We make household appliances and assemble them on our own line. We want to add a window cleaning robot for people whose outer panes are hard or dangerous to reach by hand.

1. Volume: 50,000 a year, in one version.
2. It cleans vertical panes, framed or frameless, indoors and outdoors in dry weather. At a bare glass edge it must stop and back off before it loses its hold.
3. It holds itself on by suction, 3 kPa at work, and climbs straight up with full water at 90 mm/s or more.
4. It carries 100 ml of water and wets the glass ahead of itself in both directions of travel.
5. It fits within 270 x 270 x 95 mm, our carton insert, and weighs no more than 1.8 kg without water. It can turn round on a pane 400 mm wide.
6. It runs from our 24 V, 3 A (72 W) adapter. The plug is 5.5 x 2.1 mm, with a locking collar threaded M8 x 1.
7. If the mains fails, it stays where it is for at least 20 minutes and sounds an alarm.
8. Our safety rope is a 5 mm cord with a snap hook. Its anchorage on the robot must take 800 N.
9. One hand carries it. It must survive being pulled off the glass with 150 N while still holding on.
10. Spilt water and wet exhaust air must not reach the electrics. The wiping cloth comes off for washing without tools.
11. Our line tests units before final assembly, so drive, suction and water units must each be complete on their own. The housing must open again for repair.
12. Parts and assembly should cost no more than 60 euros, without adapter and rope.

**Design reasoning**

## What holds it and what pulls it down

At the mass limit with full water the robot weighs 1.9 kg x 9.81 = 19 N. A damp cloth pressed on with 14 N drags with about 8 N, taking a friction of 0.6. Climbing therefore needs 27 N from whatever grips the glass, and that grip comes only from suction. The other loads are 150 N on the handle and 800 N on the rope.

## Tracks instead of turning discs

Two turning cloth discs could both wipe and walk. Side by side within 270 mm they can be 135 mm across. Even with suction under their whole area, 3 kPa gives 86 N, all of it on wet cloth that must slip and hold at once.

I choose a square pad with two rubber tracks inside its opening, so wiping and gripping are separate. The body is 240 mm square and the corner collars make it 243 mm. Turning on the spot sweeps a circle of about 336 mm.

## Keeping the suction on the tracks

A pad fixed to the chassis would take an unknown share of the suction. The pad instead floats on a carrier with four springs and 2 mm of travel. On the glass the springs press with 12 N and a rubber lip with under 2 N.

The lip's place sets the grip. At the edge of the pad's 141 x 172 mm opening, 3 kPa would pull the chassis with only 73 N. Over the middle of the pad's width, at 190 x 205 mm, it pulls with about 115 N. Pad and corner feelers take 19 N, which leaves the tracks about 95 N. The climb then needs a friction of 27 / 95 = 0.28.

## A fan of 66 mm

The fan sits in the middle, behind a grille. A shrouded wheel of 66 mm has a rim speed of 79 m/s at 23,000 rpm, from which I estimate 3 kPa for 20 W at the shaft. That is 8 mN m, and the motor is rated for 12. A 50 mm wheel at the motor's limit of 24,000 rpm would give about 1.9 kPa, since pressure follows the square of rim speed.

Bowl, motor plate and dome are glass-filled nylon. A foam ring seals the bowl to the base. Another seals the dome to the cover, so wet air leaves through the cover's slots alone. The motor stands in that air, which would wet an open driver, so it is bought with driver and windings sealed in resin.

## Gearing that holds without a brake

Each track is a bought T5 belt of 48 teeth on two 26-tooth wheels, 55 mm apart. One turn moves it 130 mm, so the effective radius is 20.7 mm. At the mass limit each drive needs 13.5 N x 20.7 mm = 0.28 N m.

The motor gives about 6.6 mN m at 7,200 rpm. A ratio of 144 turns the wheel at 50 rpm, or 108 mm/s. With about 37 % efficiency that gives 0.35 N m rated; the peak is 0.7.

Spur gears would need a brake to hold the robot after a power failure, which costs a part and a control circuit. A worm has a lead angle of 4.8 degrees and should hold by friction. A single worm stage of 144 teeth at module 0.5 needs a 72 mm wheel; with its axle 22 mm off the glass, it would pass through the pane. So the worm drives a 36-tooth wheel, and a planetary stage of 4 to 1 follows inside the module. A ball bearing takes the worm's thrust.

Both modules are the same, one turned half round, so one set of tools serves both. This choice follows from the cost target. The shells are PA6-GF30 and the belt wheels acetal.

## Water without a pump

A pump needs hoses and valves to serve two sides. Instead, each side has its own tank, felt wick and piezo mesh disc. The wick reaches both ends of the tank, so it finds water whichever way the robot stands. The disc leans 20 degrees toward the glass, and its mist lands about 85 mm ahead of the pad. Silicone sleeves join tank and nozzle to the cover, so drips stay outside. The tanks are a mirrored pair, which costs a second tool.

## Feeling for a bare edge

A spring-loaded acetal ball at each corner, 112 mm from both centre lines, rides 2 mm pushed in and cuts a light beam. It drops 1 mm and frees the beam when it is about 3 mm past an edge. In the direction of travel about 38 mm of pad then remain before the opening reaches the edge. At 108 mm/s that is 0.35 s to stop.

## Rope and handle

The rope goes round a 6 mm steel pin in a walled bay, with one end borne in the floor and the other in the cover. With 15 mm between bearing centres, 800 N bends it to 800 x 15 / 4 = 3,000 N mm, or about 140 MPa. The plastic bears 400 N on 6 x 4.5 mm, 15 MPa. The handle spans a finger trough and hangs on four screws, 38 N each at 150 N.

## Power and leads

At work the fan takes 28 W, the track motors 12 W, charging 7 W and a sprayer 2 W, about 50 W with the controller. The battery is 14.8 V and 1.3 Ah. After a mains failure the control slows the fan from 23,000 to 22,000 rpm, where it takes 28 W x (22 / 23)^3 = 24.5 W. With the controller that is 1.86 A, for 42 minutes nominally and about 36 in use. The supply rail itself keeps the battery switched on, so a controller reset can't drop the robot.

All leads plug into the main board, and none crosses a moving joint.

## Making and assembling it

At 50,000 a year the housings, wheels and gears are injection moulded. This asks for draft, thin ribs and hollow towers. Chassis, cover and handle are PC-ABS. Seals and plugs are pressed silicone or EPDM, and gaskets are die cut. The worm is turned brass, and its wheel's teeth are hobbed after moulding.

Track modules, fan and sprayers are built and tested alone. The four screws that hold the fan down grip only in the chassis, so three small ones of its own clamp bowl, plate and dome together first. Corner feelers and pad carrier go onto the chassis first, then the units, board and battery from above, and then the cover with its handle. Sleeves, plugs and pad follow from outside. To open it again, the pad comes off, plugs and sleeves are pulled out, and eight screws are undone from below. The jack and button leads have slack to lift the cover 80 mm before unplugging.

## Check against the brief

1. Volume: moulding suits 50,000 a year; tool cavities and the line's pace are still to be worked out.
2. Bare edges: 38 mm of margin; stopping to be tested. Frames, which the controller feels as a rise in the track motors' current: to be tested. Sun and cold outdoors: to be tested.
3. Suction of 3 kPa: to be tested. Speed: 108 mm/s by ratio. Climbing torque: 0.28 N m at the mass limit against an estimated 0.35 rated; to be tested. Grip on wet glass: to be tested.
4. Water: to be tested. Each tank holds about 50 ml only when filled to the brim, with almost nothing to spare, and the last few millilitres go in only as the breather lets the air out. So the tanks must become a few millimetres longer. Spray reach: to be tested.
5. Size: met, 243 x 243 x 85 mm with the feelers out, within 270 x 270 x 95. Mass: 1.5 kg specified against 1.8 kg, but not shown until the pieces are added up. Turning: met for room, 336 mm of 400.
6. Plug: met, by a 5.5 x 2.1 jack with an M8 x 1 bushing. Adapter: about 50 W at work and 69 W at most, against 72 W; this close, the peak must be measured. Fan, track motors, charging, sprayer and controller at their limits would take 40 + 24 + 7 + 2 + 3 = 76 W, so the control pauses the charging while a track motor draws more than its rated current.
7. Mains failure: to be tested. At the fan's limit of 40 W the pack would give 40 / 14.8 + 0.2 = 2.9 A on average, for 27 minutes nominally and about 23 in use, but only about 18 with 80 % of its capacity left by age. On battery the control therefore slows the fan to 22,000 rpm, where it takes at most 40 W x (22 / 24)^3 = 31 W, or 2.3 A with the controller, and the aged pack lasts 1.3 / 2.3 x 36 / 42 x 0.8 = 0.39 h, about 23 minutes. Suction then falls to about 2.7 kPa, at which the hold must be tested, though a standing robot needs only 19 N of grip instead of 27 N. The worm's hold under vibration and the alarm's loudness over the fan also need testing.
8. Rope: to be tested. The pin's 140 MPa and its seats' 15 MPa stay below yield, about 190 MPa for soft stainless steel and 50 for PC-ABS, but half of the load goes on through the cover, its lip and its screws, which must be worked out. Your hook must fit the 10 mm behind the pin.
9. Handle: about 30 to 35 MPa in its middle at 150 N, of the 50 or so at yield; to be tested. Carrying: the finger gap is 20 mm high, tight for large hands, so the handle should rise within the 10 mm left.
10. Water kept out: to be tested, above all at the fan motor, whose driver stands in the wet exhaust with only its resin round it. Button and jack have no seals in the model yet and must get them. The sealed motor's temperature must be tested too, because a robot whose fan stops drops into its rope. Washable cloth: met, it is held by hook and loop.
11. Separate units: met for the drives and the fan. Missed in part for the sprayers, which get their sleeves and plugs after the cover. The sleeves can only go in through the fitted cover, so a question to you: may your line test the sprayers with sleeves and plugs kept at the test rig? Reopening: met.
12. Cost: not costed; parts and assembly must be priced against the 60 euros. The shared track module, the worm in place of a brake and the pumpless sprayers serve it.

Two weak spots remain. Turning on the spot needs an estimated 0.4 N m for about a second, above the rated torque but below the peak, so the motor's heat in repeated turns must be worked out. The feelers also take the pad's corners, so about 21 mm square stays unwiped in each corner of a frame: can you accept that, or must the feelers shrink?

design.py (build123d, millimetres) builds the pieces and their assembly, and ends with product, the parts list, where each made piece names the folder of its shop programs. Its other words: bodies: what moves as one, the first standing still; joins: how the copies of a body hold; joints: a tree, each at 0 in the pose drawn; stops: copies that meet at the end of a range; couples: gears, screws, belts and cables; followers: pushed along until they touch; springs: their two ends; cables: drawn only; order: each copy with the way it comes from, and how far; show: about six seconds of the product at work; stands: false if it is held, hung or bolted down; bends: pressed aside as the other moves; yearly: how many are made in a year; spec: the ratings, loads, sizes and flows of such a product; drives: what moves each axis; tools: tool points with their payload. Part 1 of 3:

FILE: design.py
"""Square, tracked window cleaning robot with two ultrasonic sprayers, upright as it sits on a pane.

Robot coordinates: X along the tracks, Y across them (up), Z away from the glass, zero in the middle of the wiping face.
Module coordinates: x along the belt, y away from the glass, z inboard, zero midway between the two wheels.
Tank coordinates: x along the tank, z outward, zero on the nozzle's axis in the tank's front face; in the nozzle's own, y points away from the glass.
"""
import functools
import math

from build123d import *


# ---- Moulding and screws
WALL, THIN, RIB = 3, 1.5, 1.5
DRAFT, RIB_DRAFT, LEAD_IN = 1.0, 0.6, 0.3
BOSS_D, PILOT, CLEAR = 6.2, 2.35, 3.3  # for thread-forming screws 2.9
SMALL_BOSS_D, SMALL_PILOT, SMALL_CLEAR = 5.2, 1.8, 2.5  # for thread-forming screws 2.2
HEAD_ROOM_D, EAR = 6.4, 2.0
DOWEL_D, DOWEL_HOLE, DOWEL_SLOT, DOWEL_POST_D, DOWEL_STEP = 3, 3.15, 4, 4.2, 6.5  # moulded pegs that place a unit before it is screwed
RIDGE_W, RIDGE_TIP, RIDGE_H = 0.6, 0.2, 0.35  # energy director of an ultrasonic weld
SQUEEZE = 0.25  # of a silicone sleeve's wall in its bore

# ---- Body
SIZE, HEIGHT = 243, 84
BODY, BODY_R = 240, 8
SKIRT_Z, FLOOR_Z, SEAM_Z, SKIRT_R = 12, 14, 22.5, 0.7
FLOOR_TOP = FLOOR_Z + WALL
LIP_W, LIP_H, LIP_PLAY = 1.3, 2, 0.2
DECK_Z, DECK_Y, FLANK_ANGLE, FLANK_R = 53.5, 78, 22, 14
TROUGH_Z, TROUGH_Y, TROUGH_RAMP, EDGE_R = 52, 51.5, 4, 4
COVER_DRAFT = 1.5
COVER_SCREWS = [(x, y) for x in (-110, 110) for y in (-92, 92)] + [(x, y) for x in (-24, 24) for y in (-110, 110)]
COVER_SEAT_Z, COVER_TOWER_D = 28, 10
COVER_RIB_X, COVER_RIB_Z = 86, 45
# The safety rope or its snap hook goes round a steel pin in an open bay; floor and cover each bear one end
ROPE_AT, ROPE_PIN_D, ROPE_PIN_L, ROPE_PIN_Z, ROPE_BOSS_D = (0, -112), 6, 20, 15.5, 11.5
ROPE_BAY_W, ROPE_BAY_Y, ROPE_FOOT_Z, ROPE_HEAD_Z = 28, -99, 20.5, 31
VENTS, VENT_W, VENT_R0, VENT_R1 = 16, 2.4, 10.5, 23.5  # exhaust under the handle
BUZZER_AT, SOUND_D, SOUND_PITCH, SOUND_MEMBRANE_D = (68.5, 0), 2, 4.3, 18  # sound holes over the buzzer, backed by a membrane
JACK_AT, JACK_D, JACK_NUT_AF, JACK_NUT_H = (72, -66), 8, 13, 4  # locking socket 5.5 x 2.1; the plug's collar screws onto its M8 x 1 bushing
JACK_BUSH_L, JACK_BODY_D, JACK_BODY_L, JACK_WELL_D, JACK_SEAT_Z = 10, 11, 10, 20, 45.5
CABLE_FORKS, CABLE_FORK_W, CABLE_SLOT, CABLE_BED_Z, CABLE_FORK_Z = [(x, y) for x in (-52, 24) for y in (-94, 94)], 8, 2.2, 22, 28

# ---- Base platform inside the pad
BASE_Z, BASE_L, BASE_W, BASE_R, BASE_WALL = 5, 140.2, 171.2, 4, 2.2
BASE_TOP = BASE_Z + WALL
WELL_L, WELL_W, WELL_EDGE = 97.4, 23, 0.4
GRILLE_R, GRILLE_RISE, GRILLE_WALL, GRILLE_FLAT_R = 32.5, 1.6, 2, 26
GRILLE_RINGS, GRILLE_PITCH, GRILLE_HOLE, GRILLE_EDGE = (2, 3, 4, 5, 6, 7), 4.3, 2.3, 0.3  # ring n has 6 n holes
GRILLE_PIP, GRILLE_PIP_H = 1.6, 0.4
LIGHT_AT, LIGHT_D, TAP_AT, TAP_D = (56.5, -3.7), 3.5, (56.5, 3.3), 1.8
PLATFORM_RIBS = [((s * x0, s * y), (s * x1, s * y)) for s in (-1, 1) for x0, x1, y in ((-68.5, 3, 49.5), (55.5, 68.5, 68), (-68.5, -55.5, 68))]
POCKET_AT, POCKET_L, POCKET_W = (56.5, 0), 9.5, 17.5  # pressure sensor's pocket

# ---- Pad and its floating carrier
PAD, PAD_T, PAD_EDGE_R, PAD_CORNER_R = 241, 5, 1.8, 3
NOTCH_AT, NOTCH_R = 100, 11
OPENING_L, OPENING_W, OPENING_R = 141, 172, 4
CLOTH_T, BACKING_T, HOOK_T = 1, 1, 1
CARRIER_Z, CARRIER_PLATE, CARRIER_T, CARRIER_RIM_Z, CARRIER_INSET = PAD_T + HOOK_T, 2.6, 2, 10, 0.4  # thinner under the springs
CARRIER_TOP, CARRIER_STROKE = CARRIER_Z + CARRIER_T, SKIRT_Z - CARRIER_RIM_Z
CARRIER_RIBS = (-52, -15, 15, 52)
POSTS = [(x, y) for x in (-103, 103) for y in (-76, 76)]
POST_D, POST_TOP, POST_PLAY, CUP_D, CUP_Z = 6.6, 27, 0.6, 10.6, 21
CARRIER_SPRING = dict(wire=0.6, outer=9.4, active_coils=5, free_length=21, fitted_length=CUP_Z - CARRIER_TOP)
SEAL_X, SEAL_Y, SEAL_R, SEAL_LIP, SEAL_ANGLE, SEAL_PRESS = 190, 205, 20, 1.3, 45, 0.3  # at the lip's tip
SEAL_FOOT, SEAL_FOOT_T = (-9.7, -5.7), 2  # measured from the tip
# Inside the lip the carrier lies on the pad's bare, airtight core, and the hooks are all outside it. The dam at the edge of
# that land is in line with the lip, so the suction can't lift it
LAND_Z, DAM_AT, DAM_W, DAM_BITE, HOOK_AT = PAD_T - BACKING_T, -0.3, 0.9, 0.2, 0.7  # dam and hooks are measured from the lip's tip
SEAL_Z = LAND_Z + CARRIER_PLATE
GASKET_T, GASKET_SET, GASKET_W = 1.5, 1.0, 3.2  # free and squeezed

# ---- Corner sensors
CORNER = 112
COLLAR_D, COLLAR_Z, COLLAR_RING_D, COLLAR_SHOULDER_Z = 19, 3, 15, 7.5
BALL_D, BALL_Z, BALL_PLAY = 11, -1, 0.4
PLUNGER_FLANGE_D, PLUNGER_FLANGE_Z, PLUNGER_STROKE = 14, 9, 3.5
PLUNGER_BORE, PLUNGER_SEAT_Z, FLAG_D, FLAG_Z = 7.4, 2, 3, 20.9  # the stem cuts the beam after 1 mm of its stroke
PLUNGER_SPRING = dict(wire=0.4, outer=6.5, active_coils=7, free_length=19, fitted_length=FLOOR_Z - PLUNGER_SEAT_Z)
COLLAR_SCREW, COLLAR_BOSS_D, SOCKET_D = 15, 5.6, 9.2  # along the diagonal
COLLAR_EAR_L, COLLAR_EAR_W, COLLAR_EAR_T, COLLAR_EAR_TOP = 20, 12, 3.2, FLOOR_Z + THIN  # takes a knock on the collar
SENSOR_Z, SENSOR_L, SENSOR_W, SENSOR_PEG, SENSOR_PLUG = 26, 30, 9.6, 8.5, 24.5
SENSOR_NOSE, SENSOR_BEVEL = 2.6, 1.9  # 1 mm clear of the cover's corner
SMALL_BOARD_T, PEG_D = 1.2, 1.8
FORK_L, FORK_W, FORK_H, FORK_GAP = 6.4, 4.2, 5.4, 3

# ---- Track module: a corded timing belt T5 of 48 teeth on two wheels of 26
TRACK_Y, AXLE_Z = 68, 23
BELT_PITCH, WHEEL_TEETH, SPAN_TEETH = 5, 26, 11
AXLE_X = SPAN_TEETH * BELT_PITCH / 2
BELT_W, BELT_R, WHEEL_R = 18, 22, 20.3
BELT_TOOTH, WHEEL_GROOVE = (2.65, 1.8, 1.2), (3.3, 1.9, 1.8)  # T5, ISO 17396: width at the rim, at the bottom, depth
# The idler's axle lies in slots. The belt goes on slack; the axle is drawn out with 35 N, and a screw at each end clamps it
IDLER_D, IDLER_L, IDLER_BORE, IDLER_TAPPED, IDLER_TRAVEL = 5, 25, 5.2, 8, 1.6
IDLER_SCREW_D, IDLER_SCREW_L, IDLER_FLANGE_D, IDLER_PAD_Z = 3, 8, 8, 15
FLANGE_R, FLANGE_T, FLANGE_Z, WHEEL_RIM_R, WHEEL_END = 21.2, 1.2, 9.25, 17.3, 11.2
HUB_R, IDLER_HUB_R, SQUARE, SQUARE_END = 6, 4.4, 6.5, 1.5 - FLANGE_Z
PIN_D, PIN_GRIP, PIN_SEAT, PIN_BORE, PIN_END_PLAY, PIN_START, DRIVE_PIN_L = 3, 2.97, 3.1, 3.2, 0.5, -16, 50  # ISO 2338
SHELL_IN, SHELL_T, SHELL_R, SHELL_FOOT = WELL_W / 2, 2, 23.2, BASE_TOP + GASKET_SET - AXLE_Z
SHELL_OUT, SHELL_DRAFT = SHELL_IN + SHELL_T, 0.8
SHELL_SCREWS = [(0, -9), (0, 9)]  # inside the belt's loop
LUG_Y, LUG_T, LUG_W, LUG_Z = 1, 2.5, 9, 18.5
OUTER_LUGS, INNER_LUGS = (-41, 41), (-42, 4)
TRACK_DOWEL_X = OUTER_LUGS[1] + DOWEL_STEP

# ---- Track gearing: worm 36 to 1, planetary stage 4 to 1; its grease also closes the carrier's journal against the suction
PRESSURE_ANGLE, TOOTH_THINNING, TOOTH_LEAD_IN = 20, 0.06, 0.55
GEAR_M, SUN_TEETH, PLANET_TEETH, RING_TEETH, PLANETS = 0.6, 12, 12, 36, 3
ORBIT_R = GEAR_M * (SUN_TEETH + PLANET_TEETH) / 2
WORM_M, WORM_WHEEL_TEETH, WORM_PITCH_D, WORM_L = 0.5, 36, 6, 9
WORM_LEAD, WORM_Y, WORM_Z = math.pi * WORM_M, (WORM_M * WORM_WHEEL_TEETH + WORM_PITCH_D) / 2, 26.5
WORM_D, WORM_ROOT_D, WORM_BORE = WORM_PITCH_D + 2 * WORM_M, WORM_PITCH_D - 2.5 * WORM_M, 2
WORM_GROOVE = WORM_LEAD / 2 - 2.5 * WORM_M * math.tan(math.radians(PRESSURE_ANGLE))  # width at the root
WORM_ANGLE = math.degrees(math.atan(WORM_M / WORM_PITCH_D))  # its lead angle, and the wheel's helix
# A ball bearing 692 on the shaft's tip, shut in between the worm's hub and an E-clip, takes the thrust both ways; the motor floats endwise
WORM_HUB_D, WORM_HUB_END, WORM_NOSE_L = 4.2, 8.5, 0.5
BEARING_D, BEARING_W, BEARING_RING_D, BEARING_SHOULDER_D = 6, 3, 3.2, 4.9
CLIP_GROOVE_D, CLIP_D, CLIP_T, SHAFT_TIP = 1.5, 4, 0.4, 12.8
BEARING_X, SHAFT_ROOM_X = AXLE_X - WORM_HUB_END - BEARING_W, AXLE_X - SHAFT_TIP - 0.5
JOURNAL_D, DISC_R, DISC_Z, PLANET_Z, PLANET_W, RING_TOP = 9.6, 9.4, 13.8, 16, 5, 21.5
GEAR_ROOM_R, GEAR_WALL_R, WORM_ROOM_R, WORM_ROOM_X = 11.9, 13.5, 4.2, 21
SPACER_T, WORM_WHEEL_Z, WORM_WHEEL_W, WORM_WEB_DEEP, GEAR_ROOF_Z = 1, 24.3, 4.4, 2.6, 29.4
GEAR_SCREWS = [(15, -9), (36.8, 20.2), (60, -4.2)]
MOTOR_D, MOTOR_L, MOTOR_NOSE_D, MOTOR_NOSE_L, MOTOR_PCD, MOTOR_TAPPED = 24.4, 31, 6.4, 1.7, 17, 4  # can of size 370, two M3 holes in its face
MOTOR_SHAFT_D, MOTOR_KNURL_D, ENCODER_D, ENCODER_L = 2, 2.04, 20, 8
BAY_X, MOTOR_PLATE, MOTOR_PLATE_T = 41, 23.8, 3  # the square plate on the motor's face takes its torque into the bay
MOTOR_X = BAY_X + MOTOR_PLATE_T
SUNK_D, SUNK_H, SUNK_HEAD_D, SUNK_L = 3, 1.86, 6.7, 6  # countersunk screw ISO 10642 M3

# ---- Suction fan: 3 kPa at 23000 rpm, for 20 W at the shaft and 28 W from the rail
FAN_R, FAN_WALL, FAN_SCREW_R, FAN_EAR_R, FAN_EAR_ANGLES = 38.5, 1.8, 43.5, 3.8, (15, 105, 195, 285)
FAN_DOWEL_ANGLES, FAN_DOWEL_EAR_R = (135, 300), 3.2  # bowl, plate and dome go on one way only
FAN_CLAMP_ANGLES, FAN_CLAMP_R, FAN_CLAMP_EAR_R, FAN_CLAMP_DEEP = (30, 165, 270), 41.5, 2.8, 8  # small screws that make the fan a unit of its own
FAN_PLATE_Z, FAN_DECK_Z, FAN_DECK_R, FAN_SLOTS = 25.5, 27.8, 19, 8
EYE_R, EYE_Z, BOWL_CONE_Z = 13.95, 9.5, 14.5
IMPELLER_R, IMPELLER_Z, IMPELLER_T, BLADES = 33, 22.5, 1.5, 9
SHROUD_EYE_R, SHROUD_EYE_Z, SHROUD_RIM_Z, SHROUD_T, IMPELLER_HUB_R = 12.3, 14.3, 18, 1.2, 4.4
BALANCE_RIM_W, BALANCE_RIM_H = 1.8, 0.7  # milled away in spots to balance the wheel on its motor
DOME_SHOULDER_Z, DOME_R, DOME_Z = 33, 27, 47
EXHAUST_D, EXHAUST_W, EXHAUST_T = 56.4, 4.2, 3  # foam ring between dome and cover, squeezed by a third
FAN_MOTOR_D, FAN_MOTOR_L, FAN_SHAFT_D, FAN_MOTOR_PCD, FAN_MOTOR_NOSE_D = 35, 16, 5, 22, 10
FAN_STUD_D, FAN_STUD_L, FAN_THREAD_L = 3, 14, 6.5  # shaft end with M3 thread
FAN_NUT_AF, FAN_NUT_H, FAN_NUT_RING_H = 5.5, 2.4, 1.6  # locking nut ISO 10511
FAN_MOTOR_Z = FAN_DECK_Z + EAR
BUSH_D, BUSH_BORE, BUSH_L, BUSH_GROOVE_D, BUSH_GROOVE_W = 5.5, 3.01, 9, 4.5, 2  # the nut clamps it against the shaft's shoulder
FAN_LEAD_ANGLE, FAN_LEAD_Z, FAN_LEAD_D, FAN_WINDOW_W, FAN_WINDOW_Z, GROMMET_LIP = -20, 42, 3.5, 7, 38.5, 1.2
IMPELLER_HUB_Z, FAN_SHOULDER = IMPELLER_Z + IMPELLER_T - BUSH_L, IMPELLER_Z + IMPELLER_T - FAN_MOTOR_Z

# ---- Sprayers
SPRAY_Z, MOUTH_D, THROAT_D = 34, 17, 11
PLUG_Y, PLUG_L, PLUG_W, PLUG_T, FINGER_D, FILLER_DEEP = 35.5, 25, 14, 2, 12, 1.8
TANK_X, TANK_L, TANK_W, TANK_DEEP = 111.5, 116, 29, 20.2  # 50 ml each
TANK_LUG_X, TANK_LUG_Z, TANK_LUG_T = TANK_L / 2 + 5, -14, 3
NECK_BORE, NECK_H, WICK_HOLE, WICK_T, WICK_PRESS = 12.5, 3, 8.5, 5, 0.3
# Silicone sleeves, pushed in from outside, join the cover's openings to tank and nozzle, so that spills and drips stay outside
FILLER_BORE, FILLER_FLANGE_D, FILLER_FLANGE_T, PLUG_STEM_L = 10, 14.4, 0.8, 7
NOZZLE_BORE, NOZZLE_FLANGE_D, NOZZLE_END, MOUTH_DEEP = 13.4, 14.6, 2.2, 2.3
FACE_Z = BODY / 2 - TANK_X - (SPRAY_Z - SEAM_Z) * math.tan(math.radians(COVER_DRAFT))  # the cover's outside, in tank coordinates
PLUG_Z = FACE_Z - FILLER_DEEP + FILLER_FLANGE_T
BREATHER_X, BREATHER_HOLE, BREATHER_D, BREATHER_T = 50, 2, 8, 0.3  # lets air in as the water is used
DISC_D, DISC_FREE_D, DISC_T = 16, 12.6, 1.2  # 16 mm atomiser disc, held by its rim alone
SPRAY_TILT, SEAT_Y, SEAT_Z = 20, 1.5, -3.8  # the disc leans toward the glass, which its mist meets 85 mm ahead of the pad
DISC_SEAL_D, DISC_LIP, DISC_LIP_PRESS, DISC_LEAD_W, DISC_LEAD_D = 19, 1.2, 0.3, 1.6, 0.8  # each lip is squeezed by a fifth
CAP_D, CAP_Y, CAP_TOP, CAP_PLAY, CAP_SCREW_X = 19, 0.9, 4.5, 0.2, 13.3
CAP_SCREWS, CAP_SEAT = [(-CAP_SCREW_X, 0), (CAP_SCREW_X, 0)], DISC_T + 2 * DISC_LIP

# ---- Handle and button
HANDLE_L, HANDLE_W, HANDLE_WALL, HANDLE_DRAFT, HANDLE_EDGE_R = 152, 38, 2.2, 3, 6
HANDLE_HEEL_Z, HANDLE_FLAT_Y, HANDLE_SHOULDER_R = 63, 52, 24
GRIP_Z, GRIP_FOOT_Y, GRIP_FLAT_Y, GRIP_R, LINER_T = 72, 54, 42, 10, 2
HANDLE_RIBS, HANDLE_RIB_Z, LINER_RIB_X = (-30, -12, 35), 78, 14.4
HANDLE_SCREWS, HANDLE_SEAT_Z = [(x, y) for x in (-11.5, 11.5) for y in (-64, 64)], 51
HANDLE_DOWELS = [(0, 64), (6, -59)]
HANDLE_CABLE_AT, HANDLE_CABLE_L, HANDLE_CABLE_W = (0, -66), 13, 6
BUTTON_Y, BUTTON_D, BUTTON_STROKE, RING_D, RING_SKIRT_D = 22, 13, 1, 17, 21
KEY_Z, KEY_L, KEY_W, KEY_Y, KEY_PEGS, KEY_PLUG_Y = 75, 36, 24, 15, [(-8, 2), (8, 6)], 0.5
KEY_TOP, RING_SEAT_Z = KEY_Z + SMALL_BOARD_T, HEIGHT - HANDLE_WALL
SWITCH_W, SWITCH_H, SWITCH_STEM_D, SWITCH_STEM_H = 6, 3.7, 3, 1  # the button holds the stem 0.3 into its travel of 1.3, so nothing rattles
BUTTON_PIP_D = 2  # narrower than the stem, which it follows into the case: only the closed contact stops the button

# ---- Main board and battery
BOARD_Z, BOARD_T = 22, 1.6
BOARD_OUTLINE = [(48, 25, 2), (88.5, 25, 2), (88.5, -87), (86.5, -89, 2), (86.5, -112, 2), (56, -112, 2), (56, -51, 2), (49, -44, 2), (26, -44, 2), (26, -34), (35, -25, 2),
                 (42, -10, 2), (42, 3, 2), (48, 6, 2)]
BOARD_SCREWS = [(52, 21), (84.5, 21), (30, -39.5), (84.5, -82)]
BOARD_DOWELS, BOARD_DOWEL_HOLE = [(52, 14), (83.8, -91)], 2.1
SOCKET_PITCH = {"VH": 3.96, "XH": 2.5, "PH": 2, "ZH": 1.5, "SH": 1}  # JST series
SOCKETS = {"jack": ("XH", (83.5, -71), 270), "battery": ("VH", (41.5, -30.5), 0), "fan": ("VH", (51.5, -15.5), 0), "key": ("ZH", (60, -68), 270),  # series, place, turn
           "upper track": ("PH", (63.5, 21), 180), "lower track": ("PH", (42, -39.5), 180), "spray 1": ("PH", (84, -33), 90), "spray 2": ("PH", (84, -19), 90),
           "corner 1": ("ZH", (84, 12), 90), "corner 2": ("ZH", (76, 21), 0), "corner 3": ("ZH", (60, -79), 90), "corner 4": ("ZH", (76.5, -81), 0)}
BATTERY_AT, BATTERY_W, BATTERY_L, BATTERY_H, BATTERY_R, BATTERY_Z = (-67, 13), 35, 64, 29, 2, 18  # four pouch cells, stacked
CRADLE_Z, BATTERY_PAD_T = 30, 3


# ---------------------------------------------------------------- features that many pieces share
def polar(radius, degrees, centre=(0, 0)):
    return centre[0] + radius * math.cos(math.radians(degrees)), centre[1] + radius * math.sin(math.radians(degrees))


def lean(height, degrees):
    """How far a drafted wall moves in over that height."""
    return height * math.tan(math.radians(degrees))


def rectangle(length, width, radius=0, at=(0, 0)):
    with BuildSketch() as sketch:
        with Locations(at):
            RectangleRounded(length, width, radius) if radius else Rectangle(length, width)
    return sketch.sketch


def between(x0, x1, y0, y1, radius=0):
    return rectangle(x1 - x0, y1 - y0, radius, ((x0 + x1) / 2, (y0 + y1) / 2))


def circles(diameter, spots=((0, 0),)):
    with BuildSketch() as sketch:
        with Locations(*spots):
            Circle(diameter / 2)
    return sketch.sketch


def oblong(length, width, at=(0, 0), angle=0):
    with BuildSketch() as sketch:
        with Locations(at):
            SlotOverall(length, width, rotation=angle)
    return sketch.sketch


def profile(points):
    """A closed outline through (x, y) or (x, y, corner radius)."""
    with BuildSketch() as sketch:
        with BuildLine():
            Polyline(*[p[:2] for p in points], close=True)
        make_face()
        for x, y, radius in [p for p in points if len(p) == 3]:
            fillet(sketch.vertices().sort_by_distance((x, y, 0))[0], radius)
    return sketch.sketch


def drafted(sketch, z0, z1, draft=DRAFT, mode=Mode.ADD):
    """Extrudes a plan sketch from z0 to z1, narrowing on the way."""
    faces = [face if face.normal_at().Z > 0 else -face for face in sketch.faces()]
    body = extrude(faces, amount=abs(z1 - z0), taper=draft, mode=Mode.PRIVATE)
    body = Pos(0, 0, z0) * (body if z1 > z0 else body.mirror(Plane.XY))
    if mode != Mode.PRIVATE:
        add(body, mode=mode)
    return body


def straight(sketch, z0, z1, mode=Mode.ADD):
    return extrude(Pos(0, 0, z0) * sketch, amount=z1 - z0, dir=(0, 0, 1), mode=mode)


def holes(spots, diameter, z0, z1):
    straight(circles(diameter, spots), z0, z1, Mode.SUBTRACT)


def turned(points, mode=Mode.ADD):
    """Revolves an outline of (radius, z) about Z."""
    return revolve(Plane.XZ * profile(points), Axis.Z, mode=mode)


def pilots(spots, diameter, mouth, floor):
    """Cored blind holes with a lead-in at the mouth, and draft."""
    r, way = diameter / 2, math.copysign(1, floor - mouth)
    pin = turned([(0, mouth), (r + 0.35, mouth), (r, mouth + 0.4 * way), (r - lean(abs(floor - mouth), RIB_DRAFT), floor), (0, floor)], Mode.PRIVATE)
    add([Pos(x, y) * pin for x, y in spots], mode=Mode.SUBTRACT)


def bores(spots, diameter, z0, z1, open_ends=(True, True)):
    """Holes for pins, with a lead-in at each open end."""
    r = diameter / 2
    low = [(r + LEAD_IN, z0), (r, z0 + LEAD_IN)] if open_ends[0] else [(r, z0)]
    high = [(r, z1 - LEAD_IN), (r + LEAD_IN, z1)] if open_ends[1] else [(r, z1)]
    pin = turned([(0, z0), *low, *high, (0, z1)], Mode.PRIVATE)
    add([Pos(x, y) * pin for x, y in spots], mode=Mode.SUBTRACT)


def waisted_bore(diameter, z0, z1):
    """A long running bore on the axis, cored from both ends: a short land in its middle, draft and a lead-in toward each end."""
    r, middle = diameter / 2, (z0 + z1) / 2
    end = r + lean((z1 - z0) / 2 - 1, RIB_DRAFT)
    turned([(0, z0), (end + LEAD_IN, z0), (end, z0 + LEAD_IN), (r, middle - 1), (r, middle + 1), (end, z1 - LEAD_IN), (end + LEAD_IN, z1), (0, z1)], Mode.SUBTRACT)


def across(points, half, mode=Mode.ADD):
    """Extrudes an outline of (y, z) to both sides along X."""
    return extrude(Plane.YZ.offset(-half) * profile(points), amount=2 * half, dir=(1, 0, 0), mode=mode)


def mirrored(half):
    """A whole outline from the points of its right half."""
    return half + [(-p[0], *p[1:]) for p in reversed(half)]


def rib(a, b, z0, z1):
    """A rib from a to b, RIB thick at its free edge."""
    root = RIB + 2 * lean(abs(z1 - z0), RIB_DRAFT)
    place = Pos((a[0] + b[0]) / 2, (a[1] + b[1]) / 2) * Rot(0, 0, math.degrees(math.atan2(b[1] - a[1], b[0] - a[0])))
    return drafted(place * rectangle(math.dist(a, b), root), z0, z1, RIB_DRAFT, Mode.PRIVATE)


def dowels(spots, floor, seat, height, diameter=DOWEL_D):
    """Pegs with a pointed end that rise by height from the seat of a unit; below it they stand on posts."""
    r, post, top = diameter / 2, DOWEL_POST_D / 2, seat + height
    foot = [(post + lean(seat - floor, RIB_DRAFT), floor), (post, seat - 0.3), (r, seat - 0.3)] if floor < seat else [(r, seat)]
    peg = turned([(0, floor), *foot, (r - lean(height, RIB_DRAFT), top - 0.8), (r - 0.5, top), (0, top)], Mode.PRIVATE)
    add([Pos(x, y) * peg for x, y in spots])


def tooth_lead_in(module, teeth, z0, z1, both=False):
    """Bevels the lower end of a wheel's teeth, or both ends, so that they slide into mesh."""
    tip, bevel = module * (teeth / 2 + 1), TOOTH_LEAD_IN
    turned([(0, z0), (tip - bevel, z0), (tip, z0 + bevel), *([(tip, z1 - bevel), (tip - bevel, z1)] if both else [(tip, z1)]), (0, z1)], Mode.INTERSECT)


def gear(module, teeth, addendum=0.9, dedendum=1.25, thinning=TOOTH_THINNING, turn=0):
    """An involute wheel with a tooth at the angle turn."""
    pitch_r, alpha = module * teeth / 2, math.radians(PRESSURE_ANGLE)
    base_r, tip_r, root_r = pitch_r * math.cos(alpha), pitch_r + addendum * module, pitch_r - dedendum * module
    involute = lambda angle: math.tan(angle) - angle
    half = lambda r: math.degrees((math.pi * module / 2 - thinning) / (2 * pitch_r) + involute(alpha) - involute(math.acos(min(1, base_r / r))))
    start_r = max(base_r, root_r)
    radii = (start_r, (start_r + tip_r) / 2, tip_r)
    with BuildSketch() as sketch:
        with BuildLine():
            for middle in (turn + 360 * k / teeth for k in range(teeth)):
                for side in (-1, 1):
                    ThreePointArc(*[polar(r, middle + side * half(r)) for r in radii])
                    if root_r < base_r:
                        Line(polar(root_r, middle + side * half(base_r)), polar(base_r, middle + side * half(base_r)))
                Line(polar(tip_r, middle - half(tip_r)), polar(tip_r, middle + half(tip_r)))
                Line(polar(root_r, middle + half(start_r)), polar(root_r, middle + 360 / teeth - half(start_r)))
        make_face()
    return sketch.sketch


# ---------------------------------------------------------------- where things stand
ROBOT = Pos(0, 0, SIZE / 2) * Plane((0, 0, 0), x_dir=(-1, 0, 0), z_dir=(0, 1, 0)).location
FLIP = Rot(180, 0, 0)
TRACKS = [Rot(0, 0, turn) * Plane((0, TRACK_Y, AXLE_Z), x_dir=(1, 0, 0), z_dir=(0, -1, 0)).location for turn in (0, 180)]
DRIVE, IDLE = Pos(AXLE_X, 0, 0), Pos(-AXLE_X, 0, 0)
WORM_AXIS = Plane((AXLE_X, WORM_Y, WORM_Z), x_dir=(0, -1, 0), z_dir=(-1, 0, 0)).location
MOTOR = WORM_AXIS * Pos(0, 0, AXLE_X - MOTOR_X)
PLANET_SPOTS = [polar(ORBIT_R, 360 * k / PLANETS) for k in range(PLANETS)]
CORNERS = [Rot(0, 0, 90 * k) * Pos(CORNER, CORNER) * Rot(0, 0, 225) for k in range(4)]  # x points to the robot's middle
TANKS = [Plane((side * TANK_X, 0, SPRAY_Z), x_dir=(0, 1, 0), z_dir=(side, 0, 0)).location for side in (1, -1)]
NOZZLES = [TANKS[0], TANKS[1] * Rot(0, 0, 180)]
DISC_SEAT = Pos(0, SEAT_Y, SEAT_Z) * Rot(SPRAY_TILT, 0, 0)
FAN_SCREWS = [polar(FAN_SCREW_R, angle) for angle in FAN_EAR_ANGLES]
FAN_DOWELS = [polar(FAN_SCREW_R, angle) for angle in FAN_DOWEL_ANGLES]
FAN_CLAMPS = [polar(FAN_CLAMP_R, angle) for angle in FAN_CLAMP_ANGLES]
FAN_MOTOR_SCREWS = [polar(FAN_MOTOR_PCD / 2, angle) for angle in (0, 120, 240)]
TRACK_MOTOR_SCREWS = [polar(MOTOR_PCD / 2, angle) for angle in (45, 225)]


def plan(places, x, y=0, z=0):
    """Where a point of each placed unit lies in the robot's plan."""
    return [tuple((place * Pos(x, y, z)).position)[:2] for place in places]


OUTER_LUG_SCREWS = [spot for x in OUTER_LUGS for spot in plan(TRACKS, x, 0, -LUG_Z)]
INNER_LUG_SCREWS = [spot for x in INNER_LUGS for spot in plan(TRACKS, x, 0, LUG_Z)]
TANK_SCREWS = [spot for x in (-TANK_LUG_X, TANK_LUG_X) for spot in plan(TANKS, x, 0, TANK_LUG_Z)]
COLLAR_SCREWS = plan(CORNERS, COLLAR_SCREW)
TRACK_DOWELS = [spot for x in (-TRACK_DOWEL_X, TRACK_DOWEL_X) for spot in plan(TRACKS, x, 0, -LUG_Z)]
TANK_DOWELS = [spot for x in (-TANK_LUG_X, TANK_LUG_X) for spot in plan(TANKS, x, 0, TANK_LUG_Z + DOWEL_STEP)]


# ---------------------------------------------------------------- chassis and cover
def body_plan(inset=0):
    return rectangle(BODY - 2 * inset, BODY - 2 * inset, BODY_R - inset)


def base_plan(inset=0):
    return rectangle(BASE_L - 2 * inset, BASE_W - 2 * inset, BASE_R - inset)


def grille_dome(inset, top, mode):
    """The grille's low dome, inset from its outer face and filled up to top."""
    return turned([(0, BASE_Z - GRILLE_RISE + inset), (GRILLE_FLAT_R + 2, BASE_Z - GRILLE_RISE + inset, 12), (GRILLE_R, BASE_Z + inset), (GRILLE_R, top), (0, top)], mode)


def standing(spots, diameter, z0, z1):
    """Screw bosses that are diameter across at their top."""
    drafted(circles(diameter + 2 * lean(abs(z1 - z0), RIB_DRAFT), spots), z0, z1, RIB_DRAFT)


def rope_mouth_plan():
    """The rope bay's opening in the side wall; it flares, so that the rope meets no square edge."""
    half, inner = ROPE_BAY_W / 2 - 1, -BODY / 2 + WALL
    return profile(mirrored([(half + 4, inner - 6), (half, inner - 1), (half, inner + 1.5)]))


def rope_slot(mode):
    return drafted(rope_mouth_plan(), SEAM_Z + LIP_H, FLOOR_TOP, 3, mode)


def rope_window():
    """The cover's share of that opening."""
    outer, inner, top = -BODY / 2 - 4, -BODY / 2 + WALL, ROPE_HEAD_Z + 4
    with BuildPart() as window:
        drafted(rope_mouth_plan(), SEAM_Z, top, 3)
        across([(outer, SEAM_Z), (ROPE_AT[1], SEAM_Z), (ROPE_AT[1], ROPE_HEAD_Z), (inner - 1, ROPE_HEAD_Z), (outer, top - 0.5)], ROPE_BAY_W, Mode.INTERSECT)
    return window.part


def rope_bay_plan(more=0):
    """The wall that shuts the rope's bay off from the inside, thickened by more."""
    half = ROPE_BAY_W / 2
    outside = between(-half - THIN - more, half + THIN + more, -BODY / 2 - 14, ROPE_BAY_Y + THIN + more, 10 + THIN + more)
    return outside - between(more - half, half - more, -BODY / 2 - 30, ROPE_BAY_Y - more, 10 - more)


def grille_holes():
    """The rings of holes, each with a broken edge where it leaves the dome."""
    dome = grille_dome(0, BASE_Z + 1, Mode.PRIVATE)
    r, pins = GRILLE_HOLE / 2, []
    for n in GRILLE_RINGS:
        mouth = min(spot.Z for spot, _ in dome.find_intersection_points(Axis((0, GRILLE_PITCH * n, 0), (0, 0, 1))))
        pin = turned([(0, 0), (r + 2 * GRILLE_EDGE, 0), (r + 2 * GRILLE_EDGE, mouth - GRILLE_EDGE), (r, mouth + GRILLE_EDGE), (r, BASE_TOP), (0, BASE_TOP)], Mode.PRIVATE)
        pins += [Pos(*polar(GRILLE_PITCH * n, 90 + 60 * k / n)) * pin for k in range(6 * n)]
    add(pins, mode=Mode.SUBTRACT)


def collar_ear(play=0):
    return between(0, COLLAR_EAR_L + play, -COLLAR_EAR_W / 2 - play, COLLAR_EAR_W / 2 + play, 2) - circles(PLUNGER_FLANGE_D + 1 - 2 * play)


def battery_cradle():
    x, y = BATTERY_AT
    tall = CRADLE_Z - BASE_TOP
    room = 0.5 + 2 * lean(tall, RIB_DRAFT)
    outside = room + 2 * (RIB + lean(tall, RIB_DRAFT))
    with BuildPart() as cradle:
        drafted(rectangle(BATTERY_W + outside, BATTERY_L + outside, 3, BATTERY_AT), BASE_TOP, CRADLE_Z, RIB_DRAFT)
        drafted(rectangle(BATTERY_W + room, BATTERY_L + room, 1.6, BATTERY_AT), CRADLE_Z, BASE_TOP, RIB_DRAFT, Mode.SUBTRACT)
        add([rib((x - BATTERY_W / 2 - 1, y + dy), (x + BATTERY_W / 2 + 1, y + dy), BASE_TOP, BATTERY_Z) for dy in (-20, 20)])
        straight(between(-BODY / 2, -BASE_L / 2 + 1, -BODY / 2, BODY / 2), BASE_Z, FLOOR_Z + 1, Mode.SUBTRACT)
    return cradle.part


@functools.cache
def make_chassis():
    with BuildPart() as chassis:
        # Tray with its skirt, locating lip and sunken platform
        drafted(body_plan(), SEAM_Z, SKIRT_Z)
        fillet(chassis.edges().group_by(Axis.Z)[0], SKIRT_R)
        straight(body_plan(WALL - LIP_W), SEAM_Z, SEAM_Z + LIP_H)
        drafted(body_plan(WALL), SEAM_Z + LIP_H, FLOOR_TOP, DRAFT, Mode.SUBTRACT)
        straight(body_plan(2), SKIRT_Z, FLOOR_Z, Mode.SUBTRACT)
        holes(plan(CORNERS, 0), COLLAR_D + 0.3, SKIRT_Z, FLOOR_Z)
        for corner in CORNERS:
            straight(corner * collar_ear(0.3), FLOOR_Z, COLLAR_EAR_TOP, Mode.SUBTRACT)
        drafted(base_plan(), FLOOR_Z, BASE_Z, 2)
        drafted(base_plan(BASE_WALL - 0.2), FLOOR_TOP, BASE_TOP, DRAFT, Mode.SUBTRACT)
        grille_dome(0, BASE_Z + 1, Mode.ADD)
        grille_dome(GRILLE_WALL, BASE_TOP + 1, Mode.SUBTRACT)
        # Bosses and pegs for tracks, fan, tanks and main board
        standing(INNER_LUG_SCREWS, BOSS_D, BASE_TOP, AXLE_Z + LUG_Y)
        standing(OUTER_LUG_SCREWS, BOSS_D, FLOOR_TOP, AXLE_Z + LUG_Y)
        standing(FAN_SCREWS, BOSS_D, BASE_TOP, FAN_PLATE_Z - EAR)
        standing(TANK_SCREWS, BOSS_D, FLOOR_TOP, SPRAY_Z - TANK_LUG_T / 2)
        add([rib((x - 7.5, y), (x + 7.5, y), FLOOR_TOP, SPRAY_Z - 5) for x, y in TANK_SCREWS])
        low_seats, high_seats = ([s for s in BOARD_SCREWS if (s[0] < BASE_L / 2) == inside] for inside in (True, False))
        standing(low_seats, SMALL_BOSS_D, BASE_TOP, BOARD_Z)
        standing(high_seats, SMALL_BOSS_D, FLOOR_TOP, BOARD_Z)
        dowels(TRACK_DOWELS, FLOOR_TOP, AXLE_Z + LUG_Y, LUG_T + 1.5)
        dowels(FAN_DOWELS, BASE_TOP, FAN_PLATE_Z - EAR, 3 * EAR + 1.5)
        dowels(TANK_DOWELS, FLOOR_TOP, SPRAY_Z - TANK_LUG_T / 2, TANK_LUG_T + 1)
        for spot, floor in zip(BOARD_DOWELS, (BASE_TOP, FLOOR_TOP)):
            dowels([spot], floor, BOARD_Z, BOARD_T + 1, PEG_D)
        # Hollow towers for cover screws, carrier posts and collars
        standing(COVER_SCREWS, COVER_TOWER_D, FLOOR_TOP, COVER_SEAT_Z)
        standing(POSTS, CUP_D + 3.2, FLOOR_TOP, CUP_Z + EAR)
        standing(POSTS, POST_D + 3.4, CUP_Z + EAR, POST_TOP)
        standing(COLLAR_SCREWS, SOCKET_D, FLOOR_TOP, SENSOR_Z)
        standing(plan(CORNERS, SENSOR_PEG), 2 * PEG_D + 0.6, FLOOR_TOP, SENSOR_Z)
        straight(circles(PEG_D, plan(CORNERS, SENSOR_PEG)), SENSOR_Z, SENSOR_Z + SMALL_BOARD_T + 0.6)
        straight(circles(PLUNGER_FLANGE_D, plan(CORNERS, 0)), PLUNGER_FLANGE_Z + PLUNGER_STROKE, FLOOR_Z)
        holes(plan(CORNERS, 0), BALL_D, SKIRT_Z, FLOOR_Z)
        # Sensor pocket, battery cradle, rope bay, floor ribs and cable forks
        drafted(rectangle(POCKET_L + 3.6, POCKET_W + 3.6, 4, POCKET_AT), BASE_TOP, BOARD_Z - GASKET_SET, RIB_DRAFT)
        drafted(rectangle(POCKET_L, POCKET_W, 2.2, POCKET_AT), BOARD_Z - GASKET_SET, BASE_TOP, RIB_DRAFT, Mode.SUBTRACT)
        add(battery_cradle())
        add(drafted(rope_bay_plan(0.1), FLOOR_TOP, SEAM_Z, DRAFT, Mode.PRIVATE) & straight(body_plan(WALL / 2), FLOOR_TOP, SEAM_Z, Mode.PRIVATE))
        rope_slot(Mode.SUBTRACT)
        standing([ROPE_AT], ROPE_BOSS_D, FLOOR_TOP, ROPE_FOOT_Z)
        pilots([ROPE_AT], ROPE_PIN_D + 0.15, ROPE_FOOT_Z, ROPE_PIN_Z)
        rim, ribs_z = BODY / 2 - WALL + 0.6, FLOOR_TOP + 2
        add([rib((x, side * (BASE_W / 2 + 1)), (x, side * rim), FLOOR_TOP, ribs_z) for x in (-76, -52, -24, 24, 52, 76) for side in (-1, 1)])
        add([rib((side * 86, y), (side * rim, y), FLOOR_TOP, ribs_z) for y in (-42, -14, 14, 42) for side in (-1, 1)])
        add([rib(a, b, BASE_TOP, FLOOR_Z) for a, b in PLATFORM_RIBS])
        for x, y in CABLE_FORKS:
            add(rib((x, y - CABLE_FORK_W / 2), (x, y + CABLE_FORK_W / 2), FLOOR_TOP, CABLE_FORK_Z))
            drafted(rectangle(2 * RIB, CABLE_SLOT, at=(x, y)), CABLE_FORK_Z, CABLE_BED_Z, RIB_DRAFT, Mode.SUBTRACT)
        # Holes
        pilots(INNER_LUG_SCREWS, PILOT, AXLE_Z + LUG_Y, BASE_TOP)
        pilots(OUTER_LUG_SCREWS, PILOT, AXLE_Z + LUG_Y, FLOOR_TOP - 0.5)
        pilots(FAN_SCREWS, PILOT, FAN_PLATE_Z - EAR, BASE_TOP)
        pilots(TANK_SCREWS, PILOT, SPRAY_Z - TANK_LUG_T / 2, FLOOR_TOP)
        pilots(low_seats, SMALL_PILOT, BOARD_Z, BASE_TOP + 1)
        pilots(high_seats, SMALL_PILOT, BOARD_Z, FLOOR_TOP - 0.5)
        drafted(circles(HEAD_ROOM_D + 0.3, COVER_SCREWS), FLOOR_Z, COVER_SEAT_Z - EAR, RIB_DRAFT, Mode.SUBTRACT)
        holes(COVER_SCREWS, CLEAR, FLOOR_Z, COVER_SEAT_Z)
        drafted(circles(CUP_D, POSTS), FLOOR_Z, CUP_Z, RIB_DRAFT, Mode.SUBTRACT)
        drafted(circles(POST_D + POST_PLAY, POSTS), CUP_Z, POST_TOP, RIB_DRAFT, Mode.SUBTRACT)
        drafted(circles(COLLAR_BOSS_D + 0.6, COLLAR_SCREWS), COLLAR_EAR_TOP, SENSOR_Z - EAR, RIB_DRAFT, Mode.SUBTRACT)
        holes(COLLAR_SCREWS, SMALL_CLEAR, FLOOR_Z, SENSOR_Z)
        holes(plan(CORNERS, 0), FLAG_D + 0.2, FLOOR_Z, FLOOR_TOP)
        for y in (-TRACK_Y, TRACK_Y):
            straight(rectangle(WELL_L, WELL_W, 0.5, (0, y)), BASE_Z, BASE_TOP, Mode.SUBTRACT)
            drafted(rectangle(WELL_L + 2 * WELL_EDGE, WELL_W + 2 * WELL_EDGE, 0.5 + WELL_EDGE, (0, y)), BASE_Z, BASE_Z + WELL_EDGE + 0.1, 45, Mode.SUBTRACT)
        holes([LIGHT_AT], LIGHT_D, BASE_Z, BASE_TOP)
        holes([TAP_AT], TAP_D, BASE_Z, BASE_TOP)
        grille_holes()
        drafted(circles(GRILLE_PIP), BASE_Z - GRILLE_RISE, BASE_Z - GRILLE_RISE - GRILLE_PIP_H, 45)
    return chassis.part


@functools.cache
def cover_skin(inset=0):
    """The cover as one solid: a square with sloping flanks and a finger trough, inset from its outer face."""
    deck, trough, reach = DECK_Z - inset, TROUGH_Z - inset, BODY / 2 + 5
    knee, ramp = DECK_Y - lean(inset, FLANK_ANGLE / 2), TROUGH_Y + lean(inset, 10)
    side = mirrored([(ramp - TROUGH_RAMP / 2, trough, 7 + inset), (ramp + TROUGH_RAMP / 2, deck, 9 - inset), (knee, deck, FLANK_R - inset),
                     (reach, deck - lean(reach - knee, FLANK_ANGLE)), (reach, SEAM_Z - 1)])
    with BuildPart() as skin:
        drafted(body_plan(inset), SEAM_Z, DECK_Z + 1, COVER_DRAFT)
        across(side, reach, Mode.INTERSECT)
        walls = [face for face in skin.faces() if abs(face.normal_at().Z) < 0.1]
        fillet([edge for face in walls for edge in face.edges() if edge.bounding_box().min.Z > SEAM_Z + 1], EDGE_R - inset)
    return skin.part


def mouth_radius(depth):
    """The nozzle's conical mouth, at that depth under the cover's face."""
    return MOUTH_D / 2 - (MOUTH_D - THROAT_D) / 2 * depth / MOUTH_DEEP


def nozzle_seat():
    """Outline of the seat in which the nozzle sleeve's flange lies flush with the mouth."""
    r = NOZZLE_FLANGE_D / 2
    edge = FACE_Z - MOUTH_DEEP * (MOUTH_D - NOZZLE_FLANGE_D) / (MOUTH_D - THROAT_D)
    return [(NOZZLE_BORE / 2, edge - 1.2), (r, edge - 0.7), (r, edge)]


@functools.cache
def make_cover():
    ceiling = TROUGH_Z - WALL
    with BuildPart() as fittings:  # screw bosses, ribs, the exhaust gasket's rim, the jack's well and the rope bay's upper half
        drafted(circles(BOSS_D + 2 * lean(DECK_Z - COVER_SEAT_Z, RIB_DRAFT), COVER_SCREWS), DECK_Z, COVER_SEAT_Z, RIB_DRAFT)
        pilots(COVER_SCREWS[:4], PILOT, COVER_SEAT_Z, COVER_SEAT_Z + 16)
        pilots(COVER_SCREWS[4:], PILOT, COVER_SEAT_Z, COVER_SEAT_Z + 9)
        add([rib((x, -BODY / 2), (x, BODY / 2), DECK_Z, COVER_RIB_Z) for x in (-COVER_RIB_X, COVER_RIB_X)])
        straight(circles(EXHAUST_D + 0.4 + 2 * THIN), ceiling - THIN, TROUGH_Z)
        holes([(0, 0)], EXHAUST_D + 0.4, ceiling - THIN, TROUGH_Z)
        standing([JACK_AT], JACK_WELL_D + 2 * EAR, DECK_Z, JACK_SEAT_Z)
        drafted(rope_bay_plan(0.3), DECK_Z, SEAM_Z + 0.1, RIB_DRAFT)
        standing([ROPE_AT], ROPE_BOSS_D, DECK_Z, ROPE_HEAD_Z)
        straight(between(-ROPE_BAY_W / 2 - 3, ROPE_BAY_W / 2 + 3, -BODY / 2 - 3, -BODY / 2 + WALL + 0.3), SEAM_Z, SEAM_Z + LIP_H + 0.3, Mode.SUBTRACT)
        add(cover_skin(WALL / 2), mode=Mode.INTERSECT)
    with BuildPart() as cover:
        add(cover_skin())
        add(cover_skin(WALL), mode=Mode.SUBTRACT)
        straight(body_plan(WALL - LIP_W - LIP_PLAY), SEAM_Z, SEAM_Z + LIP_H + 0.3, Mode.SUBTRACT)
        add(fittings.part)
        add(rope_window(), mode=Mode.SUBTRACT)
        pilots([ROPE_AT], ROPE_PIN_D + 0.4, ROPE_HEAD_Z, ROPE_PIN_Z + ROPE_PIN_L + 0.7)
        # Nozzle mouth, filler well and finger notch on both sides
        inside, floor = FACE_Z - WALL - 1, FACE_Z - FILLER_DEEP
        mouth = turned([(0, inside), (NOZZLE_BORE / 2, inside), *nozzle_seat(), (mouth_radius(-1), FACE_Z + 1), (0, FACE_Z + 1)], Mode.PRIVATE)
        well = drafted(oblong(PLUG_L + 0.9, PLUG_W + 0.9, (PLUG_Y, 0)), FACE_Z + 1, floor, DRAFT, Mode.PRIVATE)
        notch = drafted(circles(FINGER_D + 1, [(PLUG_Y - PLUG_L / 2 - 0.5, 0)]), FACE_Z + 1, floor, 20, Mode.PRIVATE)
        hole = straight(circles(NECK_BORE, [(PLUG_Y, 0)]), inside, FACE_Z, Mode.PRIVATE)
        add([tank * cutter for tank in TANKS for cutter in (mouth, well + notch + hole)], mode=Mode.SUBTRACT)
        # Exhaust slots, the handle's pegs, and holes for handle, key cable, jack and buzzer
        with BuildSketch(Plane.XY.offset(DOME_Z)):
            with PolarLocations((VENT_R0 + VENT_R1) / 2, VENTS):
                SlotOverall(VENT_R1 - VENT_R0, VENT_W)
        extrude(amount=DECK_Z - DOME_Z, mode=Mode.SUBTRACT)
        dowels(HANDLE_DOWELS, DECK_Z, DECK_Z, LINER_T + 1)
        holes(HANDLE_SCREWS, HEAD_ROOM_D, DOME_Z, HANDLE_SEAT_Z)
        holes(HANDLE_SCREWS, CLEAR, DOME_Z, DECK_Z)
        straight(oblong(HANDLE_CABLE_L, HANDLE_CABLE_W, HANDLE_CABLE_AT), DOME_Z, DECK_Z, Mode.SUBTRACT)
        drafted(circles(JACK_WELL_D, [JACK_AT]), DECK_Z, JACK_SEAT_Z + EAR, COVER_DRAFT, Mode.SUBTRACT)
        holes([JACK_AT], JACK_D + 0.2, JACK_SEAT_Z, DECK_Z)
        holes([BUZZER_AT] + [polar(SOUND_PITCH, 60 * k, BUZZER_AT) for k in range(6)], SOUND_D, DOME_Z, DECK_Z)
    return cover.part


# ---------------------------------------------------------------- handle and button
@functools.cache
def handle_skin(inset=0):
    end = HANDLE_L / 2 + 2
    slope = math.atan2(HEIGHT - HANDLE_HEEL_Z, end - HANDLE_FLAT_Y)
    side = mirrored([(HANDLE_FLAT_Y - inset * math.tan(slope / 2), HEIGHT - inset, HANDLE_SHOULDER_R - inset), (end, HANDLE_HEEL_Z - inset / math.cos(slope)), (end, DECK_Z - 1)])
    with BuildPart() as skin:
        drafted(rectangle(HANDLE_W - 2 * inset, HANDLE_L - 2 * inset, 10 - inset), DECK_Z, HEIGHT + 1, HANDLE_DRAFT)
        across(side, HANDLE_W, Mode.INTERSECT)
        walls = [face for face in skin.faces() if abs(face.normal_at().Z) < 0.1]
        fillet([edge for face in walls for edge in face.edges() if edge.bounding_box().min.Z > DECK_Z + 1], HANDLE_EDGE_R - inset)
    return skin.part


def grip_arch(more=0):
    """Outline of the opening for the fingers, grown by more."""
    slope = math.atan2(GRIP_Z - DECK_Z, GRIP_FOOT_Y - GRIP_FLAT_Y)
    return mirrored([(GRIP_FLAT_Y + more * math.tan(slope / 2), GRIP_Z + more, GRIP_R + more), (GRIP_FOOT_Y + more / math.sin(slope), DECK_Z)])


@functools.cache
def make_handle():
    with BuildPart() as fittings:
        drafted(circles(BOSS_D + 0.6, HANDLE_SCREWS), HEIGHT, DECK_Z + LINER_T, RIB_DRAFT)
        pilots(HANDLE_SCREWS, PILOT, DECK_Z + LINER_T, DECK_Z + 16.5)
        add([rib((-HANDLE_W / 2, y), (HANDLE_W / 2, y), HEIGHT, HANDLE_RIB_Z) for y in HANDLE_RIBS])
        add(handle_skin(HANDLE_WALL / 2), mode=Mode.INTERSECT)
    with BuildPart() as handle:
        add(handle_skin())
        add(handle_skin(HANDLE_WALL), mode=Mode.SUBTRACT)
        add(fittings.part)
        across(grip_arch(), HANDLE_W, Mode.SUBTRACT)
        holes([(0, BUTTON_Y)], RING_D + 0.2, HEIGHT - HANDLE_WALL - 1, HEIGHT)
    return handle.part

@functools.cache
def make_handle_liner():
    inset = HANDLE_WALL + 0.2
    with BuildPart() as liner:
        across(grip_arch(LINER_T), HANDLE_W)
        straight(rectangle(HANDLE_W, HANDLE_L), DECK_Z, DECK_Z + LINER_T)
        # Two ribs stiffen it under the button, and pass the fingers' pull on to the handle's ribs
        add([rib((x, -GRIP_FLAT_Y - 2), (x, GRIP_FLAT_Y + 2), GRIP_Z - 2, HANDLE_RIB_Z - 0.1) for x in (-LINER_RIB_X, LINER_RIB_X)])
        across(grip_arch(), HANDLE_W, Mode.SUBTRACT)
        drafted(rectangle(HANDLE_W - 2 * inset, HANDLE_L - 2 * inset, 10 - inset), DECK_Z, HEIGHT, HANDLE_DRAFT, Mode.INTERSECT)
        straight(between(-HANDLE_W, HANDLE_W, HANDLE_L / 2 - inset - 0.7, HANDLE_L), DECK_Z, HEIGHT, Mode.SUBTRACT)  # flat for the gate
        # Bed and pegs of the key board
        for y in (2, BUTTON_Y - 7, BUTTON_Y, BUTTON_Y + 7):
            straight(rectangle(KEY_W - 2, RIB, at=(0, y)), GRIP_Z + 1, KEY_Z)
        straight(circles(PEG_D, KEY_PEGS), GRIP_Z + 1, KEY_TOP + 0.6)
        holes(HANDLE_SCREWS, CLEAR, DECK_Z, DECK_Z + LINER_T)
        holes(HANDLE_DOWELS, DOWEL_HOLE + 0.1, DECK_Z, DECK_Z + LINER_T)
        straight(oblong(HANDLE_CABLE_W + 4, HANDLE_CABLE_W + 3, HANDLE_CABLE_AT), DECK_Z, DECK_Z + LINER_T, Mode.SUBTRACT)
    return liner.part


def make_light_ring():
    inner, outer, skirt, under = BUTTON_D / 2 + 0.2, RING_D / 2, RING_SKIRT_D / 2, RING_SEAT_Z - THIN
    with BuildPart() as ring:
        turned([(inner, HEIGHT), (outer, HEIGHT), (outer, RING_SEAT_Z), (skirt - 0.1, RING_SEAT_Z), (skirt, KEY_TOP), (skirt - 1.3, KEY_TOP), (skirt - 1.4, under), (inner + 0.07, under)])
    return ring.part


def make_button():
    r, under = BUTTON_D / 2, RING_SEAT_Z - THIN
    foot = KEY_TOP + SWITCH_H + SWITCH_STEM_H
    with BuildPart() as button:
        turned([(0, HEIGHT), (r - 0.07, HEIGHT, 0.6), (r, under), (r + 1.5, under), (r + 1.5, under - 1.2), (r - 1.3, under - 1.2), (r - 1.4, HEIGHT - 1.6), (0, HEIGHT - 1.6)])
        straight(circles(BUTTON_PIP_D), foot, HEIGHT - 1.6)
    return button.part


def make_key_board():
    with BuildPart() as board:
        straight(rectangle(KEY_W, KEY_L, 2, (0, KEY_Y)), 0, SMALL_BOARD_T)
        holes(KEY_PEGS, PEG_D + 0.2, 0, SMALL_BOARD_T)
    return board.part


def make_switch():
    with BuildPart() as switch:
        straight(rectangle(SWITCH_W, SWITCH_W, 0.6), 0, SWITCH_H)
        holes([(0, 0)], SWITCH_STEM_D + 0.1, SWITCH_H - 0.7 - BUTTON_STROKE, SWITCH_H)
    return switch.part


def make_switch_stem():
    with BuildPart() as stem:
        straight(circles(SWITCH_STEM_D), SWITCH_H - 0.7, SWITCH_H + SWITCH_STEM_H)
    return stem.part


# ---------------------------------------------------------------- pad and carrier
def pad_outline(inset=0):
    """The pad's outer edge with its four corner notches."""
    edge, notch, round_off = PAD / 2 - inset, NOTCH_AT - inset, max(PAD_CORNER_R - inset, 0.6)
    corner = [(edge, notch, round_off), (notch, notch, NOTCH_R + inset), (notch, edge, round_off)]
    return profile(corner + [(-y, x, r) for x, y, r in corner] + [(-x, -y, r) for x, y, r in corner] + [(y, -x, r) for x, y, r in corner])


def pad_opening(more=0):
    return rectangle(OPENING_L + 2 * more, OPENING_W + 2 * more, OPENING_R + more)


def pad_frame(inset=0):
    with BuildSketch() as frame:
        add(pad_outline(inset))
        add(pad_opening(inset), mode=Mode.SUBTRACT)
    return frame.sketch


def seal_plan(more=0):
    """The tip of the carrier seal's lip, grown by more."""
    return rectangle(SEAL_X + 2 * more, SEAL_Y + 2 * more, SEAL_R + more)


def pad_cushion(inset, top):
    """The pad's shape with its soft edge, inset from the cloth's outer face."""
    with BuildPart() as cushion:
        straight(pad_frame(inset), inset, top)
        fillet(cushion.edges().group_by(Axis.Z)[0], PAD_EDGE_R - inset)
    return cushion.part


def make_pad_cloth():
    with BuildPart() as cloth:
        add(pad_cushion(0, PAD_T))
        add(pad_cushion(CLOTH_T, PAD_T), mode=Mode.SUBTRACT)
    return cloth.part


def make_pad_core():
    with BuildPart() as core:  # airtight foam
        straight(pad_frame(CLOTH_T), 0, PAD_T - CLOTH_T - BACKING_T)
    return core.part


def make_pad_backing():
    with BuildPart() as backing:
        straight(pad_outline(CLOTH_T), 0, BACKING_T)
        straight(seal_plan(HOOK_AT), 0, BACKING_T, Mode.SUBTRACT)
    return backing.part


def make_hook_tape():
    with BuildPart() as tape:
        straight(pad_outline(CLOTH_T), 0, HOOK_T)
        straight(seal_plan(HOOK_AT), 0, HOOK_T, Mode.SUBTRACT)
        holes(COVER_SCREWS, HEAD_ROOM_D + 1, 0, HOOK_T)
    return tape.part


@functools.cache
def make_pad_carrier():
    fence, step, land_edge = SEAL_FOOT[0] - 0.3, DAM_AT - 2.2, CLOTH_T + 0.3
    with BuildPart() as carrier:
        drafted(pad_outline(CARRIER_INSET), CARRIER_Z, CARRIER_RIM_Z)
        straight(pad_outline(CARRIER_INSET + THIN), CARRIER_Z + CARRIER_PLATE, CARRIER_RIM_Z, Mode.SUBTRACT)
        # The land that lies on the pad's core, with its dam
        straight(seal_plan(DAM_AT), LAND_Z, CARRIER_Z)
        straight(seal_plan(DAM_AT) - seal_plan(DAM_AT - DAM_W), LAND_Z - DAM_BITE, LAND_Z)
        straight(seal_plan(step), SEAL_Z, CARRIER_RIM_Z, Mode.SUBTRACT)
        # Ribs, a fence on the seal's suction side, inner rim and guide posts
        rim = PAD / 2 - CARRIER_INSET - 1
        with BuildSketch() as ribs:
            with Locations(*[(x, 0) for x in CARRIER_RIBS]):
                Rectangle(RIB, 2 * rim)
            with Locations(*[(0, y) for y in CARRIER_RIBS]):
                Rectangle(2 * rim, RIB)
        straight(ribs.sketch - seal_plan(2), CARRIER_TOP, CARRIER_RIM_Z)
        inner = seal_plan(fence) - seal_plan(fence - RIB) + (ribs.sketch & seal_plan(fence - 0.5)) + pad_opening(land_edge + THIN)
        straight(inner, SEAL_Z, SEAL_Z + 2.8)
        straight(pad_opening(land_edge), LAND_Z, PAD_T + 0.2, Mode.SUBTRACT)
        drafted(pad_opening(0.3), CARRIER_RIM_Z, LAND_Z, DRAFT, Mode.SUBTRACT)
        holes(POSTS, CUP_D, CARRIER_TOP, CARRIER_RIM_Z)
        standing(POSTS, POST_D - 0.15, CARRIER_TOP, POST_TOP)
        pilots(POSTS, PILOT, POST_TOP, POST_TOP - 10.5)
        drafted(circles(POST_D - 3, POSTS), CARRIER_Z, POST_TOP - 12, DRAFT, Mode.SUBTRACT)
        holes(COVER_SCREWS, HEAD_ROOM_D + 1, CARRIER_Z, CARRIER_RIM_Z)
    return carrier.part


def make_carrier_seal():
    tip = FLOOR_Z + SEAL_PRESS - SEAL_Z
    with BuildPart() as seal:  # the lip leans outward like a suction cup's; on the glass it is bent by 1.3 mm, with under 2 N
        drafted(seal_plan(), tip, SEAL_FOOT_T, SEAL_ANGLE)
        drafted(seal_plan(-SEAL_LIP), tip, SEAL_FOOT_T, SEAL_ANGLE, Mode.SUBTRACT)
        straight(seal_plan(SEAL_FOOT[1]) - seal_plan(SEAL_FOOT[0]), 0, SEAL_FOOT_T)
    return seal.part


def coil_spring(wire, outer, fitted_length, **_):
    with BuildPart() as spring:
        straight(circles(outer), 0, fitted_length)
        holes([(0, 0)], outer - 2 * wire, 0, fitted_length)
    return spring.part


def make_carrier_spring():
    return coil_spring(**CARRIER_SPRING)


def make_plunger_spring():
    return coil_spring(**PLUNGER_SPRING)
